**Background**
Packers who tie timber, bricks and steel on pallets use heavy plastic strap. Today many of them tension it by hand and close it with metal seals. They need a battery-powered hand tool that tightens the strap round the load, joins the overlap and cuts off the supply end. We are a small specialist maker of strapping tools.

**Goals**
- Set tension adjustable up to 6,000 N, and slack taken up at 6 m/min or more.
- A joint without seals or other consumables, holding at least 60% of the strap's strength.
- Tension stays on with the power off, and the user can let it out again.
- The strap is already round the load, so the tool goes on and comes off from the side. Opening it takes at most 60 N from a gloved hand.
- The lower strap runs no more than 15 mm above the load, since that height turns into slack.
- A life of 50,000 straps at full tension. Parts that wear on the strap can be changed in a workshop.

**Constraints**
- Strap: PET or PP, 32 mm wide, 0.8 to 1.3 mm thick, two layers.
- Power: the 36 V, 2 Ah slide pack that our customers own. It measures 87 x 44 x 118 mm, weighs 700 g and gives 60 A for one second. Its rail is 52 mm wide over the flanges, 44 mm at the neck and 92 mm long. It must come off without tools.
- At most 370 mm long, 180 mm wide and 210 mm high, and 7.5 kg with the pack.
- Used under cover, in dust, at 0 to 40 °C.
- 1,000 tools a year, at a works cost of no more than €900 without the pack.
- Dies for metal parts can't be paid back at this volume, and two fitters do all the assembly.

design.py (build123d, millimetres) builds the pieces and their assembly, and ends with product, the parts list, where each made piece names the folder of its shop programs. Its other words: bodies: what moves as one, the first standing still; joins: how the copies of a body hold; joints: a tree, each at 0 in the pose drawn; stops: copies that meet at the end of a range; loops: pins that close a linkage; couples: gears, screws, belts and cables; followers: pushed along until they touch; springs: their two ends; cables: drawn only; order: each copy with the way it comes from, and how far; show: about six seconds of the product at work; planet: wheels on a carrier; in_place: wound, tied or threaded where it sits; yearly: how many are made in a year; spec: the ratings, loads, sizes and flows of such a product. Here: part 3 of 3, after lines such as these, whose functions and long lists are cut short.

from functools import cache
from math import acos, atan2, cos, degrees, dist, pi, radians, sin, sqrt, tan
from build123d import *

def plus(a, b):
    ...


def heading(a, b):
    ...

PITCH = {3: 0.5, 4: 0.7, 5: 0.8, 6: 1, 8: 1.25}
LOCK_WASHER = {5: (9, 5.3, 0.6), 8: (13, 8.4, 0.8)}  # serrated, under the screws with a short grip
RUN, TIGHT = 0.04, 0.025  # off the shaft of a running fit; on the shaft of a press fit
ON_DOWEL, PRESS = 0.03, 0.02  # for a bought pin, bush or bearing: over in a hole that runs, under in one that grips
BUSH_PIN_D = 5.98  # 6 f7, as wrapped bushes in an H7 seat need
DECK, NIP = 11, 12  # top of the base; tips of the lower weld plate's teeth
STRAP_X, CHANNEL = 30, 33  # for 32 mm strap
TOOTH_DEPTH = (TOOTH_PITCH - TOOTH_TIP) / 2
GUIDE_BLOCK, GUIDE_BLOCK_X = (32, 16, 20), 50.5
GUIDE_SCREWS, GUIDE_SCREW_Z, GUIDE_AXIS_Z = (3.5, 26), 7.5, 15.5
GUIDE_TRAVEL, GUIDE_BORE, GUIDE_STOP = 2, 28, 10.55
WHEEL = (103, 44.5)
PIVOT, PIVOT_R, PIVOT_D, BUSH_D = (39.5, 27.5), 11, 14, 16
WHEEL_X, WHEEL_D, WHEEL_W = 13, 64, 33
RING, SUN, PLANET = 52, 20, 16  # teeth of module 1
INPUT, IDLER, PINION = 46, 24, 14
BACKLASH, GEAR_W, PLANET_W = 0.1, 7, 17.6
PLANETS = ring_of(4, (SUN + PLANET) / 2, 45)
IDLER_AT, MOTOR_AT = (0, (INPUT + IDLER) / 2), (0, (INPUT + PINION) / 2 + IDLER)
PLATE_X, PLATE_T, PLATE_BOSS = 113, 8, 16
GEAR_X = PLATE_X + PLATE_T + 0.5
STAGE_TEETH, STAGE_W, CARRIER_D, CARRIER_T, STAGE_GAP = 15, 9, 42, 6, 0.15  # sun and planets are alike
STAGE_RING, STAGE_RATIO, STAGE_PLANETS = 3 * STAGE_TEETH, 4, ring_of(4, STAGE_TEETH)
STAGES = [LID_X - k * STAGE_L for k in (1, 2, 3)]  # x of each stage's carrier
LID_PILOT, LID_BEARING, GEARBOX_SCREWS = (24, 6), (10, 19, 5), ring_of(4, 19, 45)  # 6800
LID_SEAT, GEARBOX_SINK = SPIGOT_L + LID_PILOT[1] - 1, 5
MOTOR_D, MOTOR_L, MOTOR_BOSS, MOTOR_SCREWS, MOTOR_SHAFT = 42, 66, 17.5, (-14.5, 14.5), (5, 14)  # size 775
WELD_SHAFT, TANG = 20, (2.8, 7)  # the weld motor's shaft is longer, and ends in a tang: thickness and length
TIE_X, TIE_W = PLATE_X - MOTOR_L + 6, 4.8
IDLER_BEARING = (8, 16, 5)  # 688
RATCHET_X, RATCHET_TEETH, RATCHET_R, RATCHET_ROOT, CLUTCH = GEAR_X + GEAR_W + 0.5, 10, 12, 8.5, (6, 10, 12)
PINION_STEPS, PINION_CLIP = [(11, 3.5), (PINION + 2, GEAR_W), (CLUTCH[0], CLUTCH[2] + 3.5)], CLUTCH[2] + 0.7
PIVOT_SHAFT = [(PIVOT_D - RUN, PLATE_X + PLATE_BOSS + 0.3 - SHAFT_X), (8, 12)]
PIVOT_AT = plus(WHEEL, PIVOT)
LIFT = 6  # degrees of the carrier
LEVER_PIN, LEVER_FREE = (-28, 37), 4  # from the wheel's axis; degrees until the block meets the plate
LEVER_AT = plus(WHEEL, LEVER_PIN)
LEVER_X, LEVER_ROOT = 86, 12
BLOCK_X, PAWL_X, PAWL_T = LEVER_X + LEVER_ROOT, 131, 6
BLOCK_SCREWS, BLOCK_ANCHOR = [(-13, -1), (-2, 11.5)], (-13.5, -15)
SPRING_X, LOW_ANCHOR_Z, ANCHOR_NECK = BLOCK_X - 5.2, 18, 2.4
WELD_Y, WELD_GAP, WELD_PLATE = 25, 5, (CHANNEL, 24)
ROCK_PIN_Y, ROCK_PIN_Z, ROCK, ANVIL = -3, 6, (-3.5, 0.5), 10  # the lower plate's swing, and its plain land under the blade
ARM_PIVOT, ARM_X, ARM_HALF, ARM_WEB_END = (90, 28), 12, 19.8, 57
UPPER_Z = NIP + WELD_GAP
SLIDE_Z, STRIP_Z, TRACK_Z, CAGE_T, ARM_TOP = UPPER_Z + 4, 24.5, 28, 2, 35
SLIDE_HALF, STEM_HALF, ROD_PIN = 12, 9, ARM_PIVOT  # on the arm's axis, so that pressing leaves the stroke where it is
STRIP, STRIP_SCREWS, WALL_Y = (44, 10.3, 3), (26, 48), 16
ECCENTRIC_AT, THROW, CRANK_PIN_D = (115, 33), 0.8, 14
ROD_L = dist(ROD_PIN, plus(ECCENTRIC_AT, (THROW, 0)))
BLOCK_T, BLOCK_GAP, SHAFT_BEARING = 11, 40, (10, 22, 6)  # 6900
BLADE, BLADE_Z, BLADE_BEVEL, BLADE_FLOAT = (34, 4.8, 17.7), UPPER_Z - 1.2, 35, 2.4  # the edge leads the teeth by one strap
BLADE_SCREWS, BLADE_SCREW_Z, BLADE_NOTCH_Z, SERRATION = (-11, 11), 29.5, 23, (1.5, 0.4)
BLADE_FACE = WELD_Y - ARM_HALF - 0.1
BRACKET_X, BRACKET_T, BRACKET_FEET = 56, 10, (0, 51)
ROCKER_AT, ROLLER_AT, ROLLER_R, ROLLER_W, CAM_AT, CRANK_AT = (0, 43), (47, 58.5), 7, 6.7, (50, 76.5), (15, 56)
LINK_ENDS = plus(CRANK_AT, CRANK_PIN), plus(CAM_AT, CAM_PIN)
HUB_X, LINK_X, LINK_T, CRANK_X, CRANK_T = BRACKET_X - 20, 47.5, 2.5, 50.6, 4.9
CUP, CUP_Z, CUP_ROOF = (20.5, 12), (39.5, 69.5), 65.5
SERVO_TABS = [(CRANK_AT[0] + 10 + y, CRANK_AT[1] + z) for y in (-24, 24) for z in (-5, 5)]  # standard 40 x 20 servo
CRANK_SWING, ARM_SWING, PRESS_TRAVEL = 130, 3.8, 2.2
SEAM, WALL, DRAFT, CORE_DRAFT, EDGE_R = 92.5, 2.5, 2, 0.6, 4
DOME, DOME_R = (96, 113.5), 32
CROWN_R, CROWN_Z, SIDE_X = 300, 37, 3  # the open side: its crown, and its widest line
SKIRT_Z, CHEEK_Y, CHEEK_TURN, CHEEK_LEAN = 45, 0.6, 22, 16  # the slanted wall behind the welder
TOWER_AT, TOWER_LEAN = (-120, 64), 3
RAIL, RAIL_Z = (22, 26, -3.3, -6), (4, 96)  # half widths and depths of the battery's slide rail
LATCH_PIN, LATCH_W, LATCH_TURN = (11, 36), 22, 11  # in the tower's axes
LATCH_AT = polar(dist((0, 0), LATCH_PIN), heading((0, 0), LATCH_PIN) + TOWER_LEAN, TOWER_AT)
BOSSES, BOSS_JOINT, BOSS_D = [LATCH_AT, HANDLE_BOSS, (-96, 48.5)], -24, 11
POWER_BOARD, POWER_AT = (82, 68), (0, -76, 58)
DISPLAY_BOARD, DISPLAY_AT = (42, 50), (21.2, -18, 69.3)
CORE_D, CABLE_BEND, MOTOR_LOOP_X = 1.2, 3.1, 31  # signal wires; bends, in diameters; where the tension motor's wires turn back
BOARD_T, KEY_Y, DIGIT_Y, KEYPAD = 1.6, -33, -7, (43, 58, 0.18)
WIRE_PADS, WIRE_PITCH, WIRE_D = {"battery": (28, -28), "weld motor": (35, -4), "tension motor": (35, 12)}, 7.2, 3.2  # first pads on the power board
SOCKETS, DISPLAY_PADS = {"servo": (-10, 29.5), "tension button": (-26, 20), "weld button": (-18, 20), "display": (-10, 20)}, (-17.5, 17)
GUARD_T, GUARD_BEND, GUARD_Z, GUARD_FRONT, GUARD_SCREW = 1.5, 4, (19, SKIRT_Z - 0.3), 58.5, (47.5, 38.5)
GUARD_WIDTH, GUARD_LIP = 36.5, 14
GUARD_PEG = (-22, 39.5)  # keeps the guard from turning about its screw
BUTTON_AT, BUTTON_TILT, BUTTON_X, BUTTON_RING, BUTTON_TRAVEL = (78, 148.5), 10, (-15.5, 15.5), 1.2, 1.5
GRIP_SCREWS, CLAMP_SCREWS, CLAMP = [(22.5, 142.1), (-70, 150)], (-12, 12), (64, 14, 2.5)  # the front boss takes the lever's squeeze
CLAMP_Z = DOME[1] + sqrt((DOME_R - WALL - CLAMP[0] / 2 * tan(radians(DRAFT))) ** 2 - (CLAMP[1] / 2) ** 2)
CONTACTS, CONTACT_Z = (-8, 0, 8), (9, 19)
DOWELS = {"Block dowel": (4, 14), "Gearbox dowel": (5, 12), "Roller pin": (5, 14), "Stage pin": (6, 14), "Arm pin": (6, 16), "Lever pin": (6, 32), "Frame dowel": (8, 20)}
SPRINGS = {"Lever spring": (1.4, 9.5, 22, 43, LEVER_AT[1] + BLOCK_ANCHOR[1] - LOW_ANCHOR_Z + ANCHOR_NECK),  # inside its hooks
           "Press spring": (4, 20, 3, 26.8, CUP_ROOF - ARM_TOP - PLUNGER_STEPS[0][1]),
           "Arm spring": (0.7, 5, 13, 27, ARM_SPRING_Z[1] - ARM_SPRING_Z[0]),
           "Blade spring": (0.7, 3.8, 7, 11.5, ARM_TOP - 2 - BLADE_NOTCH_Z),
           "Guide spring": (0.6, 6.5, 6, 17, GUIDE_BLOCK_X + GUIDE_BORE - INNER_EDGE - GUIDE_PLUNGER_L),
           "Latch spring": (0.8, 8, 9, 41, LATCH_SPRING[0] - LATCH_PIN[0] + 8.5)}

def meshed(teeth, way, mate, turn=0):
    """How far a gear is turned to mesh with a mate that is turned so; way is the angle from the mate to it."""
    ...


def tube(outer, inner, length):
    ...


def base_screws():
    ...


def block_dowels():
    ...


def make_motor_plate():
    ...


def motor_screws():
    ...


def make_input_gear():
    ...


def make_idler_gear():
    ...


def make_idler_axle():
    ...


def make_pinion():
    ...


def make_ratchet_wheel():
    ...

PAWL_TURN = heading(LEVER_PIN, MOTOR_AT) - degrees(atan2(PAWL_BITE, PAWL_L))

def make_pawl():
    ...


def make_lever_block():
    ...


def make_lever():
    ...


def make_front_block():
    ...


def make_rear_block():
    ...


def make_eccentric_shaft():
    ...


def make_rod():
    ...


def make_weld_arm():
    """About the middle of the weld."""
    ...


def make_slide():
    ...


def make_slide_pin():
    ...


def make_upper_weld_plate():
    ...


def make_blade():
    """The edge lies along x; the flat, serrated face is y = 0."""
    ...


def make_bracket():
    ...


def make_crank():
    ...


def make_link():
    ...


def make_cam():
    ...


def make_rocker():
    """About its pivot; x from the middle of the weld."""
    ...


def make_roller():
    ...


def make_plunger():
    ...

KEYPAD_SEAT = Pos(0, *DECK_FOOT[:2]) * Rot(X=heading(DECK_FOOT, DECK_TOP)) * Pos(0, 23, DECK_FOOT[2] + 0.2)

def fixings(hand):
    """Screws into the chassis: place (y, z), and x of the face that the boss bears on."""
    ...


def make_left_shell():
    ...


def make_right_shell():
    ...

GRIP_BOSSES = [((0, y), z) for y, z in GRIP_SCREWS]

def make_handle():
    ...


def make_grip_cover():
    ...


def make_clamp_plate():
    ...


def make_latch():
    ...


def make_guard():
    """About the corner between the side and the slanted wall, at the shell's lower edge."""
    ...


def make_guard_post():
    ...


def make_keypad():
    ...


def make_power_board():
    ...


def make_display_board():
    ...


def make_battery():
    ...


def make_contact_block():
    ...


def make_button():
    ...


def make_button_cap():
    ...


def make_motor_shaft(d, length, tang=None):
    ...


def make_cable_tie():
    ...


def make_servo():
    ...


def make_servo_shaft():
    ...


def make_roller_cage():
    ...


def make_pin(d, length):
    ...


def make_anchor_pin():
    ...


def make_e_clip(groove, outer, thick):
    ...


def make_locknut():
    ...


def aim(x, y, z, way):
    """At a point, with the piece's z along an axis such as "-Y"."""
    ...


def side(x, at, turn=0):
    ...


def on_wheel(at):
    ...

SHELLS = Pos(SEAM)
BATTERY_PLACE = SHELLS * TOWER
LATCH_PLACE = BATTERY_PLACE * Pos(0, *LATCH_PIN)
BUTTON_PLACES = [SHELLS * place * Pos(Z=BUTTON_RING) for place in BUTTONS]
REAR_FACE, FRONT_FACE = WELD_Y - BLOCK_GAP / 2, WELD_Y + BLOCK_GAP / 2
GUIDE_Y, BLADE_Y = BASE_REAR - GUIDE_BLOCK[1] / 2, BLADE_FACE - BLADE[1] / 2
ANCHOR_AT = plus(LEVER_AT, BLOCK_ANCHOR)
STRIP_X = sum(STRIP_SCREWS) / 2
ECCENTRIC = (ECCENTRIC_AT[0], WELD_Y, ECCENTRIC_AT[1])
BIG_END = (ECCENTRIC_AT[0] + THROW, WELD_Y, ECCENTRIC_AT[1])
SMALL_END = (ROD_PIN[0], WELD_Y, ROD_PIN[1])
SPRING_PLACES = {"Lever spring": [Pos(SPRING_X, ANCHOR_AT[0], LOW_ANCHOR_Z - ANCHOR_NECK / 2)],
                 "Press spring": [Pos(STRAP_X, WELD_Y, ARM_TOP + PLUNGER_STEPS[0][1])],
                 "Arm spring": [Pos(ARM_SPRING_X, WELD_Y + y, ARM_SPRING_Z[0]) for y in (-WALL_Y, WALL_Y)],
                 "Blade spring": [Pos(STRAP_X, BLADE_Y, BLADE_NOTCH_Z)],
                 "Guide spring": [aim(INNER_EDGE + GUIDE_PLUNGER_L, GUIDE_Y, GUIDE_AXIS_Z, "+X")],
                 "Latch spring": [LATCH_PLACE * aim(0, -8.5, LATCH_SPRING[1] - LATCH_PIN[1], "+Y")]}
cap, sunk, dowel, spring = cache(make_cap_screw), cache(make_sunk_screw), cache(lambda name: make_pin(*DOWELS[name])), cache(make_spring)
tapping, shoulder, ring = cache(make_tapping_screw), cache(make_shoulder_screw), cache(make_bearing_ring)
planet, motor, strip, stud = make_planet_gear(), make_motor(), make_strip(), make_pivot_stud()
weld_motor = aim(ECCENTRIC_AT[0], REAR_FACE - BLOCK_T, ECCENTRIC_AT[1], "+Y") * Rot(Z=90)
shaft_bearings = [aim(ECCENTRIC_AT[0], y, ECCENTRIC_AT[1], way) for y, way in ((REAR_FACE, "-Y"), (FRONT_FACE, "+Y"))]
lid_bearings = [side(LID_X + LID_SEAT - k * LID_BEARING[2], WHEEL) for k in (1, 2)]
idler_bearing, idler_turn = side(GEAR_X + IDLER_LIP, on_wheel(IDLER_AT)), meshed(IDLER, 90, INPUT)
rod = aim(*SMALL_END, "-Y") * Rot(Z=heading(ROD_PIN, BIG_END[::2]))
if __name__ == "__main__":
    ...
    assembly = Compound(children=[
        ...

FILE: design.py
        *[place * ring(LID_BEARING, True) for place in lid_bearings],  # Lid bearing outer
        Pos(PLATE_X, *WHEEL) * make_motor_plate(),  # Motor plate-1
        side(PLATE_X, PIVOT_AT) * tube(BUSH_D, PIVOT_D, 15),  # Plate bush-1
        *[side(PLATE_X + PLATE_T - GEARBOX_SINK, on_wheel(p)) * cap(5, 12) for p in GEARBOX_SCREWS],  # Gearbox screw
        *[aim(PLATE_X + PLATE_T - GEARBOX_SINK, *on_wheel(p), "-X") * tube(*LOCK_WASHER[5]) for p in GEARBOX_SCREWS],  # Gearbox lock washer
        side(PLATE_X, on_wheel(MOTOR_AT)) * motor,  # Tension motor-1
        side(PLATE_X, on_wheel(MOTOR_AT)) * make_motor_shaft(*MOTOR_SHAFT),  # Tension motor shaft-1

        *[side(PLATE_X + PLATE_T - 4.5, on_wheel(p)) * cap(4, 8) for p in motor_screws()],  # Tension motor screw
        Pos(TIE_X, *on_wheel(MOTOR_AT)) * Rot(X=-90) * make_cable_tie(),  # Cable tie-1
        side(GEAR_X, WHEEL) * make_input_gear(),  # Input gear-1
        side(GEAR_X + GEAR_W + 0.2, WHEEL, 270) * make_e_clip(7, 14, 0.9),  # Input clip-1
        side(GEAR_X, on_wheel(IDLER_AT), idler_turn) * make_idler_gear(),  # Idler gear-1
        idler_bearing * ring(IDLER_BEARING, False),  # Idler bearing inner-1
        idler_bearing * ring(IDLER_BEARING, True),  # Idler bearing outer-1
        side(GEAR_X + GEAR_W + 0.15, on_wheel(IDLER_AT), 180) * make_e_clip(6, 12, 0.7),  # Idler clip-1
        side(PLATE_X, on_wheel(IDLER_AT)) * make_idler_axle(),  # Idler axle-1

        side(GEAR_X, on_wheel(MOTOR_AT), meshed(PINION, 90, IDLER, idler_turn)) * make_pinion(),  # Pinion-1
        side(RATCHET_X, on_wheel(MOTOR_AT), PAWL_TURN - 90) * make_ratchet_wheel(),  # Ratchet wheel-1
        side(RATCHET_X, on_wheel(MOTOR_AT)) * tube(CLUTCH[1], CLUTCH[0] + RUN, CLUTCH[2]),  # One-way clutch-1
        side(GEAR_X + GEAR_W + PINION_CLIP, on_wheel(MOTOR_AT), 270) * make_e_clip(5, 11, 0.7),  # Pinion clip-1
        Pos(BLOCK_X, *LEVER_AT) * make_lever_block(),  # Lever block-1
        side(BLOCK_X + 0.5, LEVER_AT) * dowel("Lever pin"),  # Lever pin-1
        Pos(LEVER_X + LEVER_ROOT / 2, *LEVER_AT) * make_lever(),  # Lever-1
        *[aim(LEVER_X + 5, *plus(LEVER_AT, p), "-X") * cap(5, 16) for p in BLOCK_SCREWS],  # Lever screw
        Pos(PAWL_X, *LEVER_AT) * make_pawl(),  # Pawl-1
        *[side(PAWL_X + PAWL_T, plus(LEVER_AT, p)) * sunk(4, 12) for p in BLOCK_SCREWS],  # Pawl screw
        aim(SPRING_X + 13, *ANCHOR_AT, "-X") * make_anchor_pin(),  # Anchor pin-1
        aim(SPRING_X, ANCHOR_AT[0] - 13, LOW_ANCHOR_Z, "+Y") * make_anchor_pin(),  # Anchor pin-2
        *[place * spring("Lever spring") for place in SPRING_PLACES["Lever spring"]],  # Lever spring
        Pos(ECCENTRIC_AT[0], REAR_FACE, ECCENTRIC_AT[1]) * make_rear_block(),  # Rear block-1
        Pos(ECCENTRIC_AT[0], FRONT_FACE, ECCENTRIC_AT[1]) * make_front_block(),  # Front block-1
        *[aim(x, y, 5.5, "-Z") * cap(5, 12) for x, y in base_screws()],  # Base screw
        *[Pos(*p, DECK - 8) * dowel("Block dowel") for p in block_dowels()],  # Block dowel
        *[place * ring(SHAFT_BEARING, False) for place in shaft_bearings],  # Shaft bearing inner
        *[place * ring(SHAFT_BEARING, True) for place in shaft_bearings],  # Shaft bearing outer
        weld_motor * motor,  # Weld motor-1

        weld_motor * make_motor_shaft(MOTOR_SHAFT[0], WELD_SHAFT, TANG),  # Weld motor shaft-1
        *[aim(ECCENTRIC_AT[0], REAR_FACE, ECCENTRIC_AT[1] + z, "+Y") * cap(4, 16) for z in MOTOR_SCREWS],  # Weld motor screw
        aim(*ECCENTRIC, "+Y") * make_eccentric_shaft(),  # Eccentric shaft-1
        rod * make_rod(),  # Rod-1
        rod * Pos(Z=-4) * tube(8 + PRESS, BUSH_PIN_D + RUN, 8),  # Rod bush-1
        rod * Pos(ROD_L, 0, -6) * tube(20, CRANK_PIN_D + RUN, 12),  # Needle bearing-1
        Pos(STRAP_X, WELD_Y) * make_weld_arm(),  # Weld arm-1
        *[aim(ARM_PIVOT[0], WELD_Y + way * (BLOCK_GAP / 2 - 7), ARM_PIVOT[1], name) * dowel("Arm pin") for way, name in ((-1, "-Y"), (1, "+Y"))],  # Arm pin
        *[place * spring("Arm spring") for place in SPRING_PLACES["Arm spring"]],  # Arm spring
        Pos(STRAP_X, WELD_Y) * make_slide(),  # Slide-1
        aim(ROD_PIN[0], WELD_Y - STEM_HALF, ROD_PIN[1], "+Y") * make_slide_pin(),  # Slide pin-1
        Pos(STRAP_X, WELD_Y, TRACK_Z) * make_roller_cage(),  # Roller cage-1
        *[Pos(STRIP_X, WELD_Y + way * WALL_Y, STRIP_Z - STRIP[2]) * Rot(Z=90 - way * 90) * strip for way in (-1, 1)],  # Strip
        *[aim(x, WELD_Y + y, STRIP_Z - STRIP[2], "-Z") * sunk(3, 10) for x in STRIP_SCREWS for y in (-WALL_Y, WALL_Y)],  # Strip screw
        Pos(STRAP_X, WELD_Y, UPPER_Z) * make_upper_weld_plate(),  # Upper weld plate-1
        aim(STRAP_X, WELD_Y, UPPER_Z + TOOTH_DEPTH, "-Z") * sunk(4, 10),  # Weld plate screw-1
        Pos(STRAP_X, BLADE_FACE, BLADE_Z) * make_blade(),  # Blade-1
        *[aim(STRAP_X + x, WELD_Y - ARM_HALF, BLADE_SCREW_Z, "-Y") * shoulder(4, 5, 3, 4.5) for x in BLADE_SCREWS],  # Blade screw
        *[place * spring("Blade spring") for place in SPRING_PLACES["Blade spring"]],  # Blade spring
        Pos(BRACKET_X) * make_bracket(),  # Bracket-1
        side(BRACKET_X, CRANK_AT) * make_servo(),  # Servo-1
        side(CRANK_X, CRANK_AT) * make_servo_shaft(),  # Servo shaft-1
        *[side(BRACKET_X + BRACKET_T + 2.5, p) * cap(3, 10) for p in SERVO_TABS],  # Servo screw
        side(CRANK_X, CRANK_AT) * make_crank(),  # Crank-1
        aim(CRANK_X, *CRANK_AT, "-X") * tube(7, 3.2, 0.5),  # Crank washer-1
        aim(CRANK_X - 0.5, *CRANK_AT, "-X") * cap(3, 6),  # Crank screw-1
        side(LINK_X + 0.25, LINK_ENDS[0], heading(*LINK_ENDS)) * make_link(),  # Link-1
        aim(CRANK_X, *LINK_ENDS[0], "-X") * shoulder(4, 3, 3, 4.5),  # Link screw-1
        side(LINK_X - 0.1, LINK_ENDS[1]) * shoulder(4, 3, 3, 4.5),  # Link screw-2
        side(HUB_X, CAM_AT) * make_cam(),  # Cam-1
        *[aim(BRACKET_X + BRACKET_T, *at, "-X") * stud for at in (CAM_AT, ROCKER_AT)],  # Pivot stud
        *[side(HUB_X - 0.85, at, 270) * make_e_clip(6, 12, 0.7) for at in (CAM_AT, ROCKER_AT)],  # Stud clip
        Pos(STRAP_X, *ROCKER_AT) * make_rocker(),  # Rocker-1
        side(HUB_X + 0.15, ROLLER_AT) * make_roller(),  # Roller-1
        side(HUB_X - 4, ROLLER_AT) * dowel("Roller pin"),  # Roller pin-1
        Pos(STRAP_X, WELD_Y, ARM_TOP) * make_plunger(),  # Plunger-1
        *[place * spring("Press spring") for place in SPRING_PLACES["Press spring"]],  # Press spring
        Pos(STRAP_X, WELD_Y, CUP_Z[1]) * make_locknut(),  # Locknut-1
        SHELLS * make_left_shell(),  # Left shell-1
        SHELLS * make_right_shell(),  # Right shell-1
        *[SHELLS * aim(x + hand * 3, *at, "+X" if hand > 0 else "-X") * cap(4, 10) for hand in (-1, 1) for at, x in fixings(hand)],  # Shell screw
        *[SHELLS * side(BOSS_JOINT + 3, at) * tapping(3.5, 16) for at in BOSSES],  # Joint screw
        SHELLS * make_handle(),  # Handle-1
        SHELLS * make_grip_cover(),  # Grip cover-1
        *[SHELLS * aim(*at, z - 2, "-Z") * tapping(2.9, 9.5) for at, z in GRIP_BOSSES],  # Grip screw
        Pos(SEAM, DOME[0], CLAMP_Z - CLAMP[2]) * make_clamp_plate(),  # Clamp plate-1
        *[aim(SEAM + x, DOME[0], CLAMP_Z - CLAMP[2], "-Z") * tapping(2.9, 9.5) for x in CLAMP_SCREWS],  # Clamp screw
        *[place * make_button() for place in BUTTON_PLACES],  # Button
        *[place * make_button_cap() for place in BUTTON_PLACES],  # Button cap
        *[place * Pos(Z=-BUTTON_RING - WALL * cos(radians(BUTTON_TILT)) - 2.5) * tube(19.5, 16, 2.5) for place in BUTTON_PLACES],  # Button nut
        Pos(SIDE_X, CHEEK_Y, SKIRT_Z) * make_guard(),  # Guard-1
        side(SIDE_X + GUARD_T, GUARD_SCREW) * make_guard_post(),  # Guard post-1
        side(SIDE_X + GUARD_WIDTH + GUARD_T, GUARD_PEG) * make_pin(5, 20),  # Guard peg-1
        aim(SIDE_X + GUARD_T + 4.5, *GUARD_SCREW, "-X") * cap(4, 55),  # Guard screw-1
        LATCH_PLACE * make_latch(),  # Latch-1
        *[place * spring("Latch spring") for place in SPRING_PLACES["Latch spring"]],  # Latch spring
        BATTERY_PLACE * make_contact_block(),  # Contact block-1
        BATTERY_PLACE * make_battery(),  # Battery-1
        SHELLS * Pos(*POWER_AT) * make_power_board(),  # Power board-1
        SHELLS * Pos(*DISPLAY_AT) * make_display_board(),  # Display board-1
        SHELLS * KEYPAD_SEAT * Rot(Y=CORE_DRAFT) * make_keypad(),  # Keypad-1
    ])


def copies(*names):
    """"Pin" is Pin-1; ("Pin", 3) is Pin-1 to Pin-3."""
    return [f"{name}-{k + 1}" for name, count in ((n, 1) if isinstance(n, str) else n for n in names) for k in range(count)]


def staged(name, n):
    """The four copies in the gearbox's stage n, counted from 0."""
    return copies((name, 12))[4 * n:4 * n + 4]


def made(material, finish, *names, **more):
    return {name: {"folder": name.lower().replace(" ", "_"), "material": material, "finish": finish, **more} for name in names}


def bought(name, finish, material, grams, *threads):
    return {"bought": name, "finish": finish, "material": material, "grams": grams, "threads": list(threads)}


def thread(m, start, end, at=(0, 0), male=False, pitch=None):
    return {"male": male, "d": m, "pitch": pitch or PITCH[m], "from": [*at, start], "to": [*at, end]}


def hinge(name, on, at, axis=(1, 0, 0), **more):
    return {"name": name, "type": "hinge", "on": on, "moves": name, "at": list(at), "axis": list(axis), **more}


def slider(name, on, at, axis, travel, **more):
    return {"name": name, "type": "slide", "on": on, "moves": name, "at": list(at), "axis": list(axis), "range": list(travel), **more}


def put(way, travel, *names):
    return {"put": [name if name[0] == "@" or name[-1].isdigit() else name + "-1" for name in names], "from": list(way), "travel": travel}


def spot(place, x=0, y=0, z=0):
    return [round(c, 2) for c in (place * Pos(x, y, z)).position]


def cable(d, colour, *corners, carried=0):
    """Straight from corner to corner, with a bend at each; so many of the last corners move with the carrier."""
    corners = [Vector(c) for c in corners]
    ways, bodies = [(b - a).normalized() for a, b in zip(corners, corners[1:])], ["frame"] * (len(corners) - carried) + ["carrier"] * carried
    through = [(bodies[0], corners[0], ways[0])]
    for body, corner, a, b in zip(bodies[1:], corners[1:], ways, ways[1:]):
        reach = CABLE_BEND * d * tan(radians(a.get_angle(b)) / 2)
        through += [(body, corner - a * reach, a), (body, corner + b * reach, b)]
    through.append((bodies[-1], corners[-1], ways[-1]))
    return {"d": d, "finish": f"{colour} plastic", "through": [[body, *([round(c, 3) for c in v] for v in (at, way))] for body, at, way in through]}


def wiring():
    board, display = SHELLS * Pos(*POWER_AT), SHELLS * Pos(*DISPLAY_AT) * Pos(*DISPLAY_PADS)
    pad_at = lambda name, k, z: spot(board * Pos(*WIRE_PADS[name]), -k * WIRE_PITCH, 0, z)
    socket = lambda name, k, z, y: spot(board * Pos(*SOCKETS[name]), 2 * k, y, BOARD_T + z)
    from_socket = lambda name, k, count: [socket(name, k, z, y) for y, z in ((0, 6), (0, 14.2), (10, 6), (18, 6), (28, 14))[:count]]  # up, and down under the display's rib
    for k, (x, d, colour) in enumerate(zip(CONTACTS[::-1], (WIRE_D, CORE_D, WIRE_D), ("red", "white", "black"))):
        yield cable(d, colour, spot(BATTERY_PLACE, x, 4, 14), spot(BATTERY_PLACE, x, 12.5, 14 - 2 * k), pad_at("battery", k, 14 - 2 * k), pad_at("battery", k, BOARD_T))
    for k, (colour, at) in enumerate(zip(("red", "black"), MOTOR_SCREWS)):
        tag = (ECCENTRIC_AT[0], REAR_FACE - BLOCK_T - MOTOR_L - 5, ECCENTRIC_AT[1] + at)
        yield cable(WIRE_D, colour, pad_at("weld motor", k, 0), pad_at("weld motor", k, 21 * k - 26), tag)
        tag, tied, lane = on_wheel(plus(MOTOR_AT, (-at, 0))), on_wheel(plus(MOTOR_AT, (WIRE_D * (0.5 - k), (MOTOR_D + WIRE_D) / 2))), 73.5 - 4.5 * k
        yield cable(WIRE_D, colour, pad_at("tension motor", k, BOARD_T), pad_at("tension motor", k, 16.5), (103 - 7 * k, -50, 63.3), (lane + 16, -19, 63.3), (lane, -2, 70), (lane, 55, 78),
                    (lane, 80, tied[1]), (lane, *tied), (MOTOR_LOOP_X, *tied), (MOTOR_LOOP_X, *tag), (PLATE_X - MOTOR_L - 5, *tag), carried=5)
        for name, place, lane in (("tension button", BUTTON_PLACES[0], 78 + 2 * k), ("weld button", BUTTON_PLACES[1], 103 + 2 * k)):
            yield cable(CORE_D, colour, *from_socket(name, k, 5), (min(lane, 88 + 2 * k), 8, 77), (lane, 42, 80), (lane, 66, 108),
                        spot(place, 0, 6 * k - 3, -27), spot(place, 0, 6 * k - 3, -22))
    yield cable(2.6, "black", *(spot(board * Pos(*SOCKETS["servo"]), 2.54, y, BOARD_T + 1.3) for y in (4, 18)), (BRACKET_X + 32, -15, CRANK_AT[1]), (BRACKET_X + 32, CRANK_AT[0] - 10, CRANK_AT[1]))
    for k, colour in enumerate(("red", "black", "yellow", "green")):  # the display hangs on four single cores
        yield cable(CORE_D, colour, *from_socket("display", k, 3), spot(display, 0, -4.2 * k, -3.9), spot(display, 0, -4.2 * k))


def spring_ends(name, low, high):
    return [{"copy": f"{name}-{k + 1}", "from": [low, spot(place)], "to": [high, spot(place, z=SPRINGS[name][4])]} for k, place in enumerate(SPRING_PLACES[name])]


LEFT, RIGHT, REAR, FRONT, DOWN, UP = (-1, 0, 0), (1, 0, 0), (0, -1, 0), (0, 1, 0), (0, 0, -1), (0, 0, 1)
TOWER_UP, BUTTON_UP = ((0, -sin(radians(a)), cos(radians(a))) for a in (TOWER_LEAN, BUTTON_TILT))
MOTORS = {"Tension motor": "DC motor size 775, 36 V 400 W, 20000 rpm, stall 1.3 N m", "Weld motor": "DC motor size 775, 36 V 250 W, 15000 rpm, stall 0.9 N m, shaft with a 2.8 mm tang"}
WHEEL_BEARING_NAME = "full-complement ball bearing 6809-2RS, 45 x 58 x 7, C0 9 kN"
TENSION, STRAP_FRICTION = 7000, 0.25
RIM_FORCE = TENSION / (1 - STRAP_FRICTION * (PIVOT[1] + WHEEL_D / 2) / PIVOT[0])  # the upper strap also drags on the lower one
SERVO, SWITCH = "servo 40 x 20 mm, 180 degrees, 5 V, 3.5 N m", "push button 16 mm, momentary, 36 V 2 A"

SHAFTS, SUNS = ["input", "stage 1", "stage 2", "sun"], copies("Input shaft", ("Stage sun", 2), "Sun gear")
CARRIERS = copies(("Stage carrier", 2), "Output carrier")

product = {
    "name": "Battery strapping tool", "yearly": 1000,
    "pieces": {
        **made("aluminium 7075-T6", "aluminium", "Base", "Front frame", "Side cover", "Motor plate", "Rear block", "Front block", "Bracket", "Lever block", "Guide block", "Gearbox lid"),
        **made("aluminium A356", "dark grey paint", "Lever"),  # in the T6 temper

        **made("tool steel O1", "blackened steel", "Gripper plate", "Lower weld plate", "Upper weld plate", "Blade", "Pawl", "Ratchet wheel", "Roller"),
        **made("tool steel O1", "steel", "Planet pin", "Slide pin"),
        **made("case-hardening steel 16MnCr5", "steel", "Sun gear", "Planet gear", "Stage sun", "Stage planet", "Input shaft", "Input gear", "Idler gear", "Pinion", "Eccentric shaft"),
        **made("case-hardening steel 16MnCr5", "blackened steel", "Feed wheel", "Weld arm", "Slide", "Cam"),
        # 42CrMo4 is bought quenched and tempered, to a yield of 900 MPa
        **made("alloy steel 42CrMo4", "blackened steel", "Front guide", "Side guide", "Guide plunger", "Gear nose", "Gear housing", "Stage carrier", "Output carrier",
               "Idler axle", "Pivot stud", "Rod", "Strip", "Crank", "Link", "Rocker", "Plunger"),
        **made("PA6-GF30", "light grey plastic", "Left shell", "Right shell"),
        **made("PA6-GF30", "dark grey plastic", "Handle", "Grip cover", "Latch"),
        **made("stainless steel 304", "stainless steel", "Guard", "Guard post", "Clamp plate"),
        **made("spring steel", "spring steel", *SPRINGS),
        **made("FR4", "green plastic", "Power board", "Display board"),
        **made("PET", "clear", "Keypad", flexible=True),
        **made("alloy steel 42CrMo4", "blackened steel", "Pivot shaft", threads=[thread(8, PIVOT_SHAFT[0][1] + 2.5, PIVOT_SHAFT[0][1] + 12, male=True)]),
        **made("aluminium 7075-T6", "aluminium", "End cap", threads=[thread(8, 0, 14.5)]),
        # Cap screws are class 12.9, and all screws in metal go in with medium threadlocker
        **{name: {"bought": size} for size, names in {
            "ISO4762 M3x6": ["Crank screw"], "ISO4762 M3x10": ["Servo screw"], "ISO4762 M4x8": ["Tension motor screw"], "ISO4762 M4x10": ["Shell screw"],
            "ISO4762 M4x16": ["Weld motor screw"], "ISO4762 M4x22": ["Guide block screw"], "ISO4762 M4x55": ["Guard screw"], "ISO4762 M5x12": ["Base screw", "Gearbox screw"],
            "ISO4762 M5x16": ["Lever screw"], "ISO4762 M5x20": ["Cover screw"], "ISO4762 M8x45": ["Frame screw"],
            "ISO10642 M3x10": ["Strip screw"], "ISO10642 M4x8": ["Side guide screw"], "ISO10642 M4x12": ["Pawl screw", "Front guide screw"],
            "ISO10642 M4x10": ["Gripper screw", "Weld plate screw"],
            "ISO4026 M3x5": ["Guide stop screw"], "ISO4026 M4x5": ["Pivot set screw"], "ISO4026 M6x5": ["Rocking pin screw"],
            "ISO7040 M5": ["Locknut"], "ISO7089 M3": ["Crank washer"], "DIN6799 7": ["Input clip"], "DIN6799 6": ["Stud clip", "Idler clip"], "DIN6799 5": ["Pinion clip"],
            "TAPPING 3.5x16": ["Joint screw"], "TAPPING 2.9x9.5": ["Grip screw", "Clamp screw"], "BEARING 6900": ["Shaft bearing inner", "Shaft bearing outer"],
            "BEARING 6800": ["Lid bearing inner", "Lid bearing outer"], "BEARING 688": ["Idler bearing inner", "Idler bearing outer"]}.items() for name in names},
        **{name: bought(f"hardened dowel pin ISO 8734 {d} x {length}", "steel", "bearing steel 100Cr6", round(d * d * length / 162)) for name, (d, length) in DOWELS.items()},
        "Rocking pin": bought("hardened pull dowel DIN 7979 5 x 45, tapped M3", "steel", "bearing steel 100Cr6", 7),
        "Guard peg": bought("weld pin 5 x 20, stainless", "stainless steel", "stainless steel 304", 3),
        "Wheel bearing inner": bought(WHEEL_BEARING_NAME, "steel", "bearing steel 100Cr6", 18),
        "Wheel bearing outer": bought(WHEEL_BEARING_NAME, "steel", "bearing steel 100Cr6", 22),
        "Needle bearing": bought("drawn cup needle bearing HK1412", "steel", "bearing steel 100Cr6", 11),
        "One-way clutch": bought("one-way needle bearing HF0612, 1.76 N m", "steel", "bearing steel 100Cr6", 3),
        "Roller cage": bought("flat needle roller cage 30 x 23 x 2", "steel", "bearing steel 100Cr6", 5),
        "Cover bush": bought("PTFE-lined bush 14 x 16 x 15", "bronze", "phosphor bronze", 5),
        "Plate bush": bought("PTFE-lined bush 14 x 16 x 15", "bronze", "phosphor bronze", 5),
        "Planet bush": bought("PTFE-lined bush 6 x 8 x 15", "bronze", "phosphor bronze", 3),
        "Rod bush": bought("PTFE-lined bush 6 x 8 x 8", "bronze", "phosphor bronze", 1),
        "Shim": bought("shim ring DIN 988 14 x 20 x 0.5", "steel", "spring steel", 0.6),  # picked to leave 0.1 of end play
        "Frame lock washer": bought("serrated lock washer S8, 8.4 x 13 x 0.8", "blackened steel", "spring steel", 0.5),
        "Gearbox lock washer": bought("serrated lock washer S5, 5.3 x 9 x 0.6", "blackened steel", "spring steel", 0.2),
        "Cable tie": bought("cable tie 4.8 x 200", "black plastic", "PA6", 1),
        "Anchor pin": bought("grooved pin with neck DIN 1469 4 x 16", "steel", "steel C45", 2),
        "Blade screw": bought("shoulder screw 4 x 5, M3", "blackened steel", "alloy steel 42CrMo4", 1, thread(3, 0, -4.5, male=True)),
        "Link screw": bought("shoulder screw 4 x 3, M3", "blackened steel", "alloy steel 42CrMo4", 1, thread(3, 0, -4.5, male=True)),
        **{name: bought(motor, "zinc steel", "steel DC01", 330, *(thread(4, 0, -6, (x, 0)) for x in MOTOR_SCREWS)) for name, motor in MOTORS.items()},
        **{f"{name} shaft": bought(motor, "steel", "steel C45", 12) for name, motor in MOTORS.items()},
        "Servo": bought(SERVO, "black plastic", "PA6-GF30", 60),
        "Servo shaft": bought(SERVO, "steel", "steel C45", 5, thread(3, 0, 8)),
        "Button": bought(SWITCH, "stainless steel", "stainless steel 304", 12, thread(16, 0, -18, male=True, pitch=1)),
        "Button cap": bought(SWITCH, "stainless steel", "stainless steel 304", 3),

        "Button nut": bought("slotted ring nut M16 x 1", "brass", "brass C360", 2, thread(16, 0, 2.5, pitch=1)),
        "Contact block": bought("battery terminal block, 3 blades, 36 V 60 A", "black plastic", "PA6-GF30 V0", 12),
        "Battery": bought("lithium-ion slide pack 36 V 2 Ah, high-drain cells (60 A for 1 s), with protection circuit and thermistor", "dark grey plastic", "PC-ABS V0", 700)},
    "bodies": {
        "frame": copies("Base"),
        "carrier": copies("Side cover", "Cover bush", ("Cover screw", 4), "Side guide", "Side guide screw", ("Wheel bearing inner", 2), "Gear nose", ("Planet pin", 4),
                          "Gear housing", ("Gearbox dowel", 8), "Gearbox lid", ("Lid bearing outer", 2), "Motor plate", "Plate bush", ("Gearbox screw", 4), ("Gearbox lock washer", 4),
                          "Tension motor", ("Tension motor screw", 2), "Cable tie", "Idler axle", "Idler bearing inner", "Idler clip"),
        "lever": copies("Lever block", "Lever pin", "Lever", ("Lever screw", 2), "Pawl", ("Pawl screw", 2), "Anchor pin"),
        "pinion": copies("Pinion", "Tension motor shaft", "Pinion clip"), "ratchet": copies("Ratchet wheel", "One-way clutch"), "idler": copies("Idler gear", "Idler bearing outer"),
        "input": copies("Input shaft", "Input gear", "Input clip", ("Lid bearing inner", 2)),
        **{SHAFTS[n + 1]: [CARRIERS[n], SUNS[n + 1], *staged("Stage pin", n)] for n in range(3)},
        **{copy.lower(): [copy] for copy in copies(("Stage planet", 12))},
        **{f"planet {k + 1}": [f"Planet gear-{k + 1}", f"Planet bush-{k + 1}"] for k in range(len(PLANETS))},
        "wheel": copies("Feed wheel", ("Wheel bearing outer", 2)),
        "weld motor": copies("Weld motor shaft"), "eccentric": copies("Eccentric shaft", ("Shaft bearing inner", 2)),
        "rod": copies("Rod", "Rod bush", "Needle bearing"), "arm": copies("Weld arm", ("Strip", 2), ("Strip screw", 4), ("Blade screw", 2)),
        "slide": copies("Slide", "Slide pin", "Roller cage", "Upper weld plate", "Weld plate screw"),  # the cage rolls through half the slide's stroke
        "blade": copies("Blade"), "lower plate": copies("Lower weld plate"),
        "crank": copies("Servo shaft", "Crank", "Crank washer", "Crank screw", "Link screw"), "link": copies("Link"), "cam": ["Cam-1", "Link screw-2"],
        "rocker": copies("Rocker", "Roller pin"), "roller": copies("Roller"), "plunger": copies("Plunger", "Locknut"), "guide": copies("Guide plunger"),
        "latch": copies("Latch"), "battery": copies("Battery"), "tension button": ["Button cap-1"], "weld button": ["Button cap-2"]},
    # Inner rings of ball bearings are light push fits, and the anchor pins grip by their ridges: both are drawn size for size
    "joins": [[a, b, "press"] for a, b in [
        ("Cover bush-1", "Side cover-1"), ("Plate bush-1", "Motor plate-1"), ("Idler axle-1", "Motor plate-1"), ("Pinion-1", "Tension motor shaft-1"),
        ("One-way clutch-1", "Ratchet wheel-1"), ("Lever pin-1", "Lever block-1"), ("Anchor pin-1", "Lever block-1"), ("Anchor pin-2", "Front block-1"),
        ("Rod bush-1", "Rod-1"), ("Needle bearing-1", "Rod-1"), ("Slide pin-1", "Slide-1"), ("Roller pin-1", "Rocker-1"), ("Arm pin-1", "Rear block-1"), ("Arm pin-2", "Front block-1"),
        ("Shaft bearing outer-1", "Rear block-1"), ("Shaft bearing outer-2", "Front block-1"), *((c, "Eccentric shaft-1") for c in copies(("Shaft bearing inner", 2))),
        ("Wheel bearing inner-2", "Gear nose-1"), ("Wheel bearing outer-1", "Feed wheel-1"), *zip(copies(("Planet bush", 4)), copies(("Planet gear", 4))),
        ("Idler bearing inner-1", "Idler axle-1"), ("Idler bearing outer-1", "Idler gear-1"), ("Gear nose-1", "Gear housing-1"), ("Gearbox lid-1", "Gear housing-1"),
        *zip(copies(("Gearbox dowel", 8)), ["Gear nose-1"] * 4 + ["Gearbox lid-1"] * 4), *((c, CARRIERS[n]) for n in range(3) for c in staged("Stage pin", n)),
        *((c, "Input shaft-1") for c in copies(("Lid bearing inner", 2))), *((c, "Gearbox lid-1") for c in copies(("Lid bearing outer", 2))),
        *((c, "Bracket-1") for c in copies(("Pivot stud", 2))), *((c, "Base-1") for c in copies(("Frame dowel", 2), ("Block dowel", 4)))]] + [
        ["Guard post-1", "Guard-1", "weld"], ["Guard peg-1", "Guard-1", "weld"], ["Keypad-1", "Right shell-1", "glue"], ["Cable tie-1", "Tension motor-1", "tie"]],
    "joints": [
        # Past its free turn the lever lifts the carrier, and the lever spring pulls both back
        hinge("carrier", "frame", (SEAM, *PIVOT_AT), LEFT, range=[0, LIFT], after={"lever": LEVER_FREE}, holds_by="hand"),
        hinge("lever", "carrier", (PLATE_X, *LEVER_AT), LEFT, range=[0, LEVER_FREE]),
        hinge("pinion", "carrier", (GEAR_X, *on_wheel(MOTOR_AT))),
        # The ratchet rides on the pinion's journal: its clutch slips while the motor tensions, and locks when the strap pulls back
        hinge("ratchet", "carrier", (RATCHET_X, *on_wheel(MOTOR_AT)), after={"lever": LEVER_FREE}, holds_by=["Pawl-1", "Ratchet wheel-1"]),
        hinge("idler", "carrier", (GEAR_X, *on_wheel(IDLER_AT))),
        hinge("input", "carrier", (GEAR_X, *WHEEL)),
        *(hinge(name, "carrier", (x, *WHEEL)) for name, x in zip(SHAFTS[1:], STAGES)),
        *(hinge(copy.lower(), SHAFTS[n + 1], (x + CARRIER_T + STAGE_W / 2, *on_wheel(p))) for n, x in enumerate(STAGES) for copy, p in zip(staged("Stage planet", n), STAGE_PLANETS)),
        *(hinge(f"planet {k + 1}", "carrier", (STRAP_X, *on_wheel(p))) for k, p in enumerate(PLANETS)),
        hinge("wheel", "carrier", (STRAP_X, *WHEEL)),
        hinge("weld motor", "frame", (ECCENTRIC_AT[0], REAR_FACE - BLOCK_T, ECCENTRIC_AT[1]), FRONT),
        hinge("eccentric", "frame", ECCENTRIC, FRONT),
        hinge("rod", "eccentric", BIG_END, FRONT),
        hinge("arm", "frame", (ARM_PIVOT[0], WELD_Y, ARM_PIVOT[1]), REAR, range=[-0.3, ARM_SWING]),  # two straps stop it at 2 to 3 degrees
        slider("slide", "arm", (STRAP_X, WELD_Y, TRACK_Z), LEFT, (-0.2, 2 * THROW + 0.2)),  # the rod sets the stroke, to twice the throw
        slider("blade", "arm", (STRAP_X, BLADE_Y, BLADE_SCREW_Z), UP, (0, BLADE_FLOAT)),
        hinge("lower plate", "frame", (STRAP_X, WELD_Y, ROCK_PIN_Z), FRONT, range=list(ROCK), holds_by="load"),
        hinge("crank", "frame", (CRANK_X, *CRANK_AT), range=[0, CRANK_SWING], holds_by=["Servo-1", "Servo shaft-1"]),
        hinge("link", "crank", (LINK_X, *LINK_ENDS[0])),
        hinge("cam", "frame", (HUB_X, *CAM_AT)),
        hinge("rocker", "frame", (HUB_X, *ROCKER_AT), LEFT, range=[0, 9.5]),
        hinge("roller", "rocker", (HUB_X, *ROLLER_AT)),
        slider("plunger", "rocker", (STRAP_X, WELD_Y, CUP_Z[0]), UP, (0, PRESS_TRAVEL)),
        slider("guide", "frame", (GUIDE_BLOCK_X, GUIDE_Y, GUIDE_AXIS_Z), RIGHT, (0, GUIDE_TRAVEL)),
        hinge("latch", "frame", (SEAM, *LATCH_AT), LEFT, range=[0, LATCH_TURN]),
        # The hand only moves the battery: once it is home, the latch's hook holds it
        slider("battery", "frame", spot(BATTERY_PLACE), TOWER_UP, (0, RAIL_Z[1]), comes_out=True, after={"latch": LATCH_TURN}, holds_by="hand"),
        *(slider(name, "frame", spot(place), BUTTON_UP, (-BUTTON_TRAVEL, 0)) for name, place in zip(("tension button", "weld button"), BUTTON_PLACES))],
    "stops": [{"joint": "carrier", "at": 0, "between": ["Motor plate-1", "Base-1"]}, {"joint": "carrier", "at": LIFT, "between": ["Lever-1", "Grip cover-1"]},
              {"joint": "lever", "at": 0, "between": ["Lever block-1", "Motor plate-1"]}, {"joint": "lever", "at": LEVER_FREE, "between": ["Lever block-1", "Motor plate-1"]},
              {"joint": "arm", "at": ARM_SWING, "between": ["Upper weld plate-1", "Lower weld plate-1"]}, {"joint": "battery", "at": 0, "between": ["Battery-1", "Left shell-1"]},
              *({"joint": "lower plate", "at": end, "between": ["Lower weld plate-1", "Base-1"]} for end in ROCK)],
    "loops": [{"between": ["rod", "slide"], "at": list(SMALL_END), "axis": list(FRONT)}, {"between": ["link", "cam"], "at": [LINK_X, *LINK_ENDS[1]], "axis": list(RIGHT)}],
    "couples": [
        {"follows": "idler", "drive": "pinion", "ratio": -PINION / IDLER, "between": ["Idler gear-1", "Pinion-1"]},
        {"follows": "input", "drive": "idler", "ratio": -IDLER / INPUT, "between": ["Input gear-1", "Idler gear-1"]},
        *({"follows": SHAFTS[n + 1], "drive": SHAFTS[n], "ratio": 1 / STAGE_RATIO, "between": [staged("Stage planet", n)[0], SUNS[n]], "planet": True} for n in range(3)),
        *({"follows": copy.lower(), "drive": SHAFTS[n], "ratio": 1 / STAGE_RATIO - 1, "between": [copy, SUNS[n]], "planet": True} for n in range(3) for copy in staged("Stage planet", n)),
        *({"follows": f"planet {k + 1}", "drive": "sun", "ratio": -SUN / PLANET, "between": [f"Planet gear-{k + 1}", "Sun gear-1"]} for k in range(len(PLANETS))),
        {"follows": "wheel", "drive": "planet 1", "ratio": PLANET / RING, "between": ["Feed wheel-1", "Planet gear-1"]},
        {"follows": "eccentric", "drive": "weld motor", "ratio": 1, "between": ["Eccentric shaft-1", "Weld motor shaft-1"]}],
    "followers": [{"joint": "rocker", "between": ["Roller-1", "Cam-1"], "toward": -1}, {"joint": "arm", "between": ["Weld arm-1", "Plunger-1"], "toward": -1},
                  {"joint": "plunger", "between": ["Plunger-1", "Weld arm-1"], "toward": -1}, {"joint": "blade", "between": ["Blade-1", "Lower weld plate-1"], "toward": -1}],  # at work it rides on the upper strap
    "springs": [*spring_ends("Lever spring", "frame", "lever"), *spring_ends("Press spring", "plunger", "rocker"), *spring_ends("Arm spring", "frame", "arm"),
                *spring_ends("Blade spring", "blade", "arm"), *spring_ends("Guide spring", "guide", "frame"), *spring_ends("Latch spring", "latch", "frame")],
    "cables": list(wiring()),
    "order": [
        {"put": copies("Base")},
        put(UP, 20, "Gripper plate"), put(DOWN, 15, *copies(("Gripper screw", 2))), put(UP, 20, *copies(("Frame dowel", 2), ("Block dowel", 4))),
        {"group": "rod", "steps": [{"put": copies("Rod")}, put(FRONT, 20, "Rod bush", "Needle bearing")]},
        {"group": "rear block", "steps": [{"put": copies("Rear block")}, put(FRONT, 15, "Shaft bearing inner", "Shaft bearing outer"), put(FRONT, 20, "Arm pin"),
                                          put(REAR, 20, "Weld motor", "Weld motor shaft"), put(FRONT, 20, *copies(("Weld motor screw", 2)))]},
        {"group": "front block", "steps": [{"put": copies("Front block")}, put(REAR, 15, "Shaft bearing inner-2", "Shaft bearing outer-2"), put(REAR, 20, "Arm pin-2"), put(FRONT, 20, "Anchor pin-2")]},
        {"group": "welder", "steps": [
            {"put": copies("Slide")}, put(RIGHT, 30, "@rod"), put(FRONT, 25, "Slide pin"), put(UP, 10, "Roller cage"),
            put(UP, 30, "Weld arm"), put(DOWN, 20, *copies(("Strip", 2))), put(DOWN, 20, *copies(("Strip screw", 4))),
            put(DOWN, 20, "Blade spring"), put(DOWN, 25, "Blade"), put(REAR, 15, *copies(("Blade screw", 2))),
            put(FRONT, 60, "Eccentric shaft"), put(FRONT, 30, "@front block"), put(REAR, 30, "@rear block")]},
        put(UP, 30, *copies(("Arm spring", 2))), put(UP, 60, "@welder"), put(DOWN, 20, *copies(("Base screw", 4))),
        # Both weld plates go in, and are changed, through the window in the base
        put(DOWN, 25, "Upper weld plate"), put(DOWN, 30, "Weld plate screw"), put(DOWN, 15, "Lower weld plate"), put(REAR, 60, "Rocking pin"), put(REAR, 15, "Rocking pin screw"),
        {"group": "cam", "steps": [{"put": copies("Cam")}, put(RIGHT, 20, "Link"), put(RIGHT, 20, "Link screw-2")]},
        {"group": "rocker", "steps": [{"put": copies("Rocker")}, put(FRONT, 20, "Roller"), put(LEFT, 30, "Roller pin"), put(DOWN, 30, "Press spring"), put(DOWN, 45, "Plunger"), put(UP, 15, "Locknut")]},
        {"group": "press", "steps": [
            {"put": copies("Bracket")}, put(RIGHT, 40, *copies(("Pivot stud", 2))), put(RIGHT, 30, "Servo", "Servo shaft"), put(RIGHT, 40, *copies(("Servo screw", 4))), put(LEFT, 15, "Crank"), put(LEFT, 10, "Crank washer"),
            put(LEFT, 15, "Crank screw"), put(LEFT, 30, "@cam"), put(LEFT, 15, "Link screw"), put(LEFT, 50, "@rocker"), put(UP, 12, *copies(("Stud clip", 2)))]},
        put(UP, 80, "@press"), put(DOWN, 20, "Base screw-5", "Base screw-6"),
        put(UP, 30, "Front frame"), put(DOWN, 15, *copies(("Frame lock washer", 2))), put(DOWN, 50, *copies(("Frame screw", 2))), put(LEFT, 150, "Pivot shaft"), put(FRONT, 10, "Pivot set screw"),
        put(LEFT, 60, "Front guide"), put(LEFT, 60, "Front guide screw"), put(LEFT, 30, "Shim"), put(RIGHT, 35, "Shim-2"),
        {"group": "motor", "steps": [{"put": copies("Tension motor", "Tension motor shaft")}, put(RIGHT, 15, "Pinion")]},
        {"group": "ratchet", "steps": [{"put": copies("Ratchet wheel")}, put(RIGHT, 15, "One-way clutch")]},
        {"group": "idler", "steps": [{"put": copies("Idler gear")}, put(RIGHT, 15, "Idler bearing inner", "Idler bearing outer")]},
        *({"group": SHAFTS[n + 1], "steps": [{"put": [CARRIERS[n]]}, put(RIGHT, 15, *staged("Stage pin", n))]} for n in range(3)),
        {"group": "input", "steps": [{"put": copies("Input shaft")}, *(put(RIGHT, 30, f"Lid bearing inner-{k}", f"Lid bearing outer-{k}") for k in (2, 1))]},
        {"group": "lid", "steps": [{"put": copies("Gearbox lid")}, put(LEFT, 35, "@input")]},
        {"group": "gearbox", "steps": [
            {"put": copies("Gear nose")}, put(RIGHT, 15, "Gear housing"),
            *(put(RIGHT, 60, *names) for n in (2, 1, 0) for names in (["@" + SHAFTS[n + 1]], staged("Stage planet", n), [SUNS[n] if n else "@lid"])),
            *(put(way, 15, f"Gearbox dowel-{k + 1}", f"Gearbox dowel-{k + 5}") for k, way in enumerate((FRONT, UP, REAR, DOWN)))]},
        {"group": "drive", "steps": [
            {"put": copies("Motor plate")}, put(RIGHT, 20, "Plate bush"), put(LEFT, 25, "@gearbox"), put(RIGHT, 15, *copies(("Gearbox lock washer", 4))), put(RIGHT, 20, *copies(("Gearbox screw", 4))),
            put(LEFT, 35, "@motor"), put(RIGHT, 20, *copies(("Tension motor screw", 2))), put(RIGHT, 15, "Input gear"), put(UP, 12, "Input clip"),
            put(RIGHT, 25, "Idler axle"), put(RIGHT, 25, "@idler"), put(FRONT, 12, "Idler clip"), put(RIGHT, 15, "@ratchet"), put(UP, 12, "Pinion clip"),
            put(REAR, 25, "Lever block"), put(RIGHT, 40, "Lever pin"), put(LEFT, 20, "Anchor pin"), put(RIGHT, 15, "Pawl"), put(RIGHT, 20, *copies(("Pawl screw", 2))),
            put(LEFT, 15, "Lever"), put(LEFT, 25, *copies(("Lever screw", 2)))]},
        put(RIGHT, 130, "@drive"), put(LEFT, 45, "Wheel bearing inner-2", "Wheel bearing outer-2"),
        *({"group": f"planet {k}", "steps": [{"put": [f"Planet gear-{k}"]}, put(LEFT, 20, f"Planet bush-{k}")]} for k in range(1, 5)),
        put(LEFT, 50, "Sun gear"), *(put(LEFT, 40, f"@planet {k}") for k in range(1, 5)), put(LEFT, 45, *copies(("Planet pin", 4))),
        {"group": "wheel", "steps": [{"put": copies("Feed wheel")}, put(LEFT, 20, "Wheel bearing inner", "Wheel bearing outer")]}, put(LEFT, 50, "@wheel"),
        {"group": "cover", "steps": [{"put": copies("Side cover")}, put(RIGHT, 30, "Cover bush")]},
        put(LEFT, 35, "@cover"), put(LEFT, 60, *copies(("Cover screw", 4))), put(LEFT, 45, "Side guide"), put(LEFT, 15, "Side guide screw"),
        put(LEFT, 20, "Lever spring"), {"put": copies("Cable tie"), "in_place": "tied"},
        {"group": "shell", "steps": [{"put": copies("Right shell")}, put(UP, 10, "Keypad"), put(LEFT, 50, "Power board", "Display board"), put(LEFT, 30, "Contact block"),
                                     put(LEFT, 40, "Latch"), put(LEFT, 20, "Latch spring")]},
        put(RIGHT, 100, "@shell"), put(RIGHT, 45, "Shell screw-3", "Shell screw-4"),
        {"group": "handle", "steps": [{"put": copies("Handle")}, put(BUTTON_UP, 30, *copies(("Button", 2), ("Button cap", 2))), put([-c for c in BUTTON_UP], 30, *copies(("Button nut", 2))),
                                      put(DOWN, 20, "Clamp plate"), put(DOWN, 20, *copies(("Clamp screw", 2))), put(DOWN, 30, "Grip cover"), put(DOWN, 25, *copies(("Grip screw", 2)))]},

        put(LEFT, 70, "@handle"), put(LEFT, 100, "Left shell"), put(LEFT, 70, *copies(("Shell screw", 2))), put(RIGHT, 90, *copies(("Joint screw", 3))),
        {"group": "guide", "steps": [{"put": copies("Guide block")}, put(LEFT, 35, "Guide spring"), put(LEFT, 30, "Guide plunger"), put(REAR, 10, "Guide stop screw")]},
        put(DOWN, 25, "@guide"), put(REAR, 30, *copies(("Guide block screw", 2))),
        {"group": "guard", "steps": [{"put": copies("Guard")}, put(RIGHT, 10, "Guard post", "Guard peg")]},
        put(LEFT, 60, "@guard"), put(LEFT, 60, "Guard screw"), put(RIGHT, 30, "End cap"),
        put(TOWER_UP, 100, "Battery")],  # it pushes the latch aside by the hook's ramp
    "show": [{"move": {"lever": LEVER_FREE}, "seconds": 0.3}, {"move": {"carrier": LIFT}, "seconds": 0.5}, {"move": {"carrier": 0}, "seconds": 0.5}, {"move": {"lever": 0}, "seconds": 0.2},
             {"move": {"tension button": -BUTTON_TRAVEL}, "seconds": 0.2}, {"move": {"pinion": 36000}, "seconds": 1.5, "steady": True},
             {"move": {"tension button": 0, "weld button": -BUTTON_TRAVEL}, "seconds": 0.3}, {"move": {"crank": CRANK_SWING, "weld button": 0}, "seconds": 0.7},
             {"move": {"weld motor": 2880}, "seconds": 1.2, "steady": True}, {"move": {"crank": 0}, "seconds": 0.6}],
    "spec": {"size": [150, 300, 200], "grams": 6400, "volts": 36, "watts": 400,
             "work": [{"drive": "crank", "by": "motor", "out": "arm", "travel": ARM_SWING, "rated": 3500},
                      {"drive": "pinion", "by": "motor", "out": "wheel", "newtons": round(RIM_FORCE * WHEEL_D / 2), "rated": 950}],
             "loads": [{"joint": "lever", "newtons": 120}, {"on": "Handle-1", "newtons": 200, "way": list(UP)}]},
}
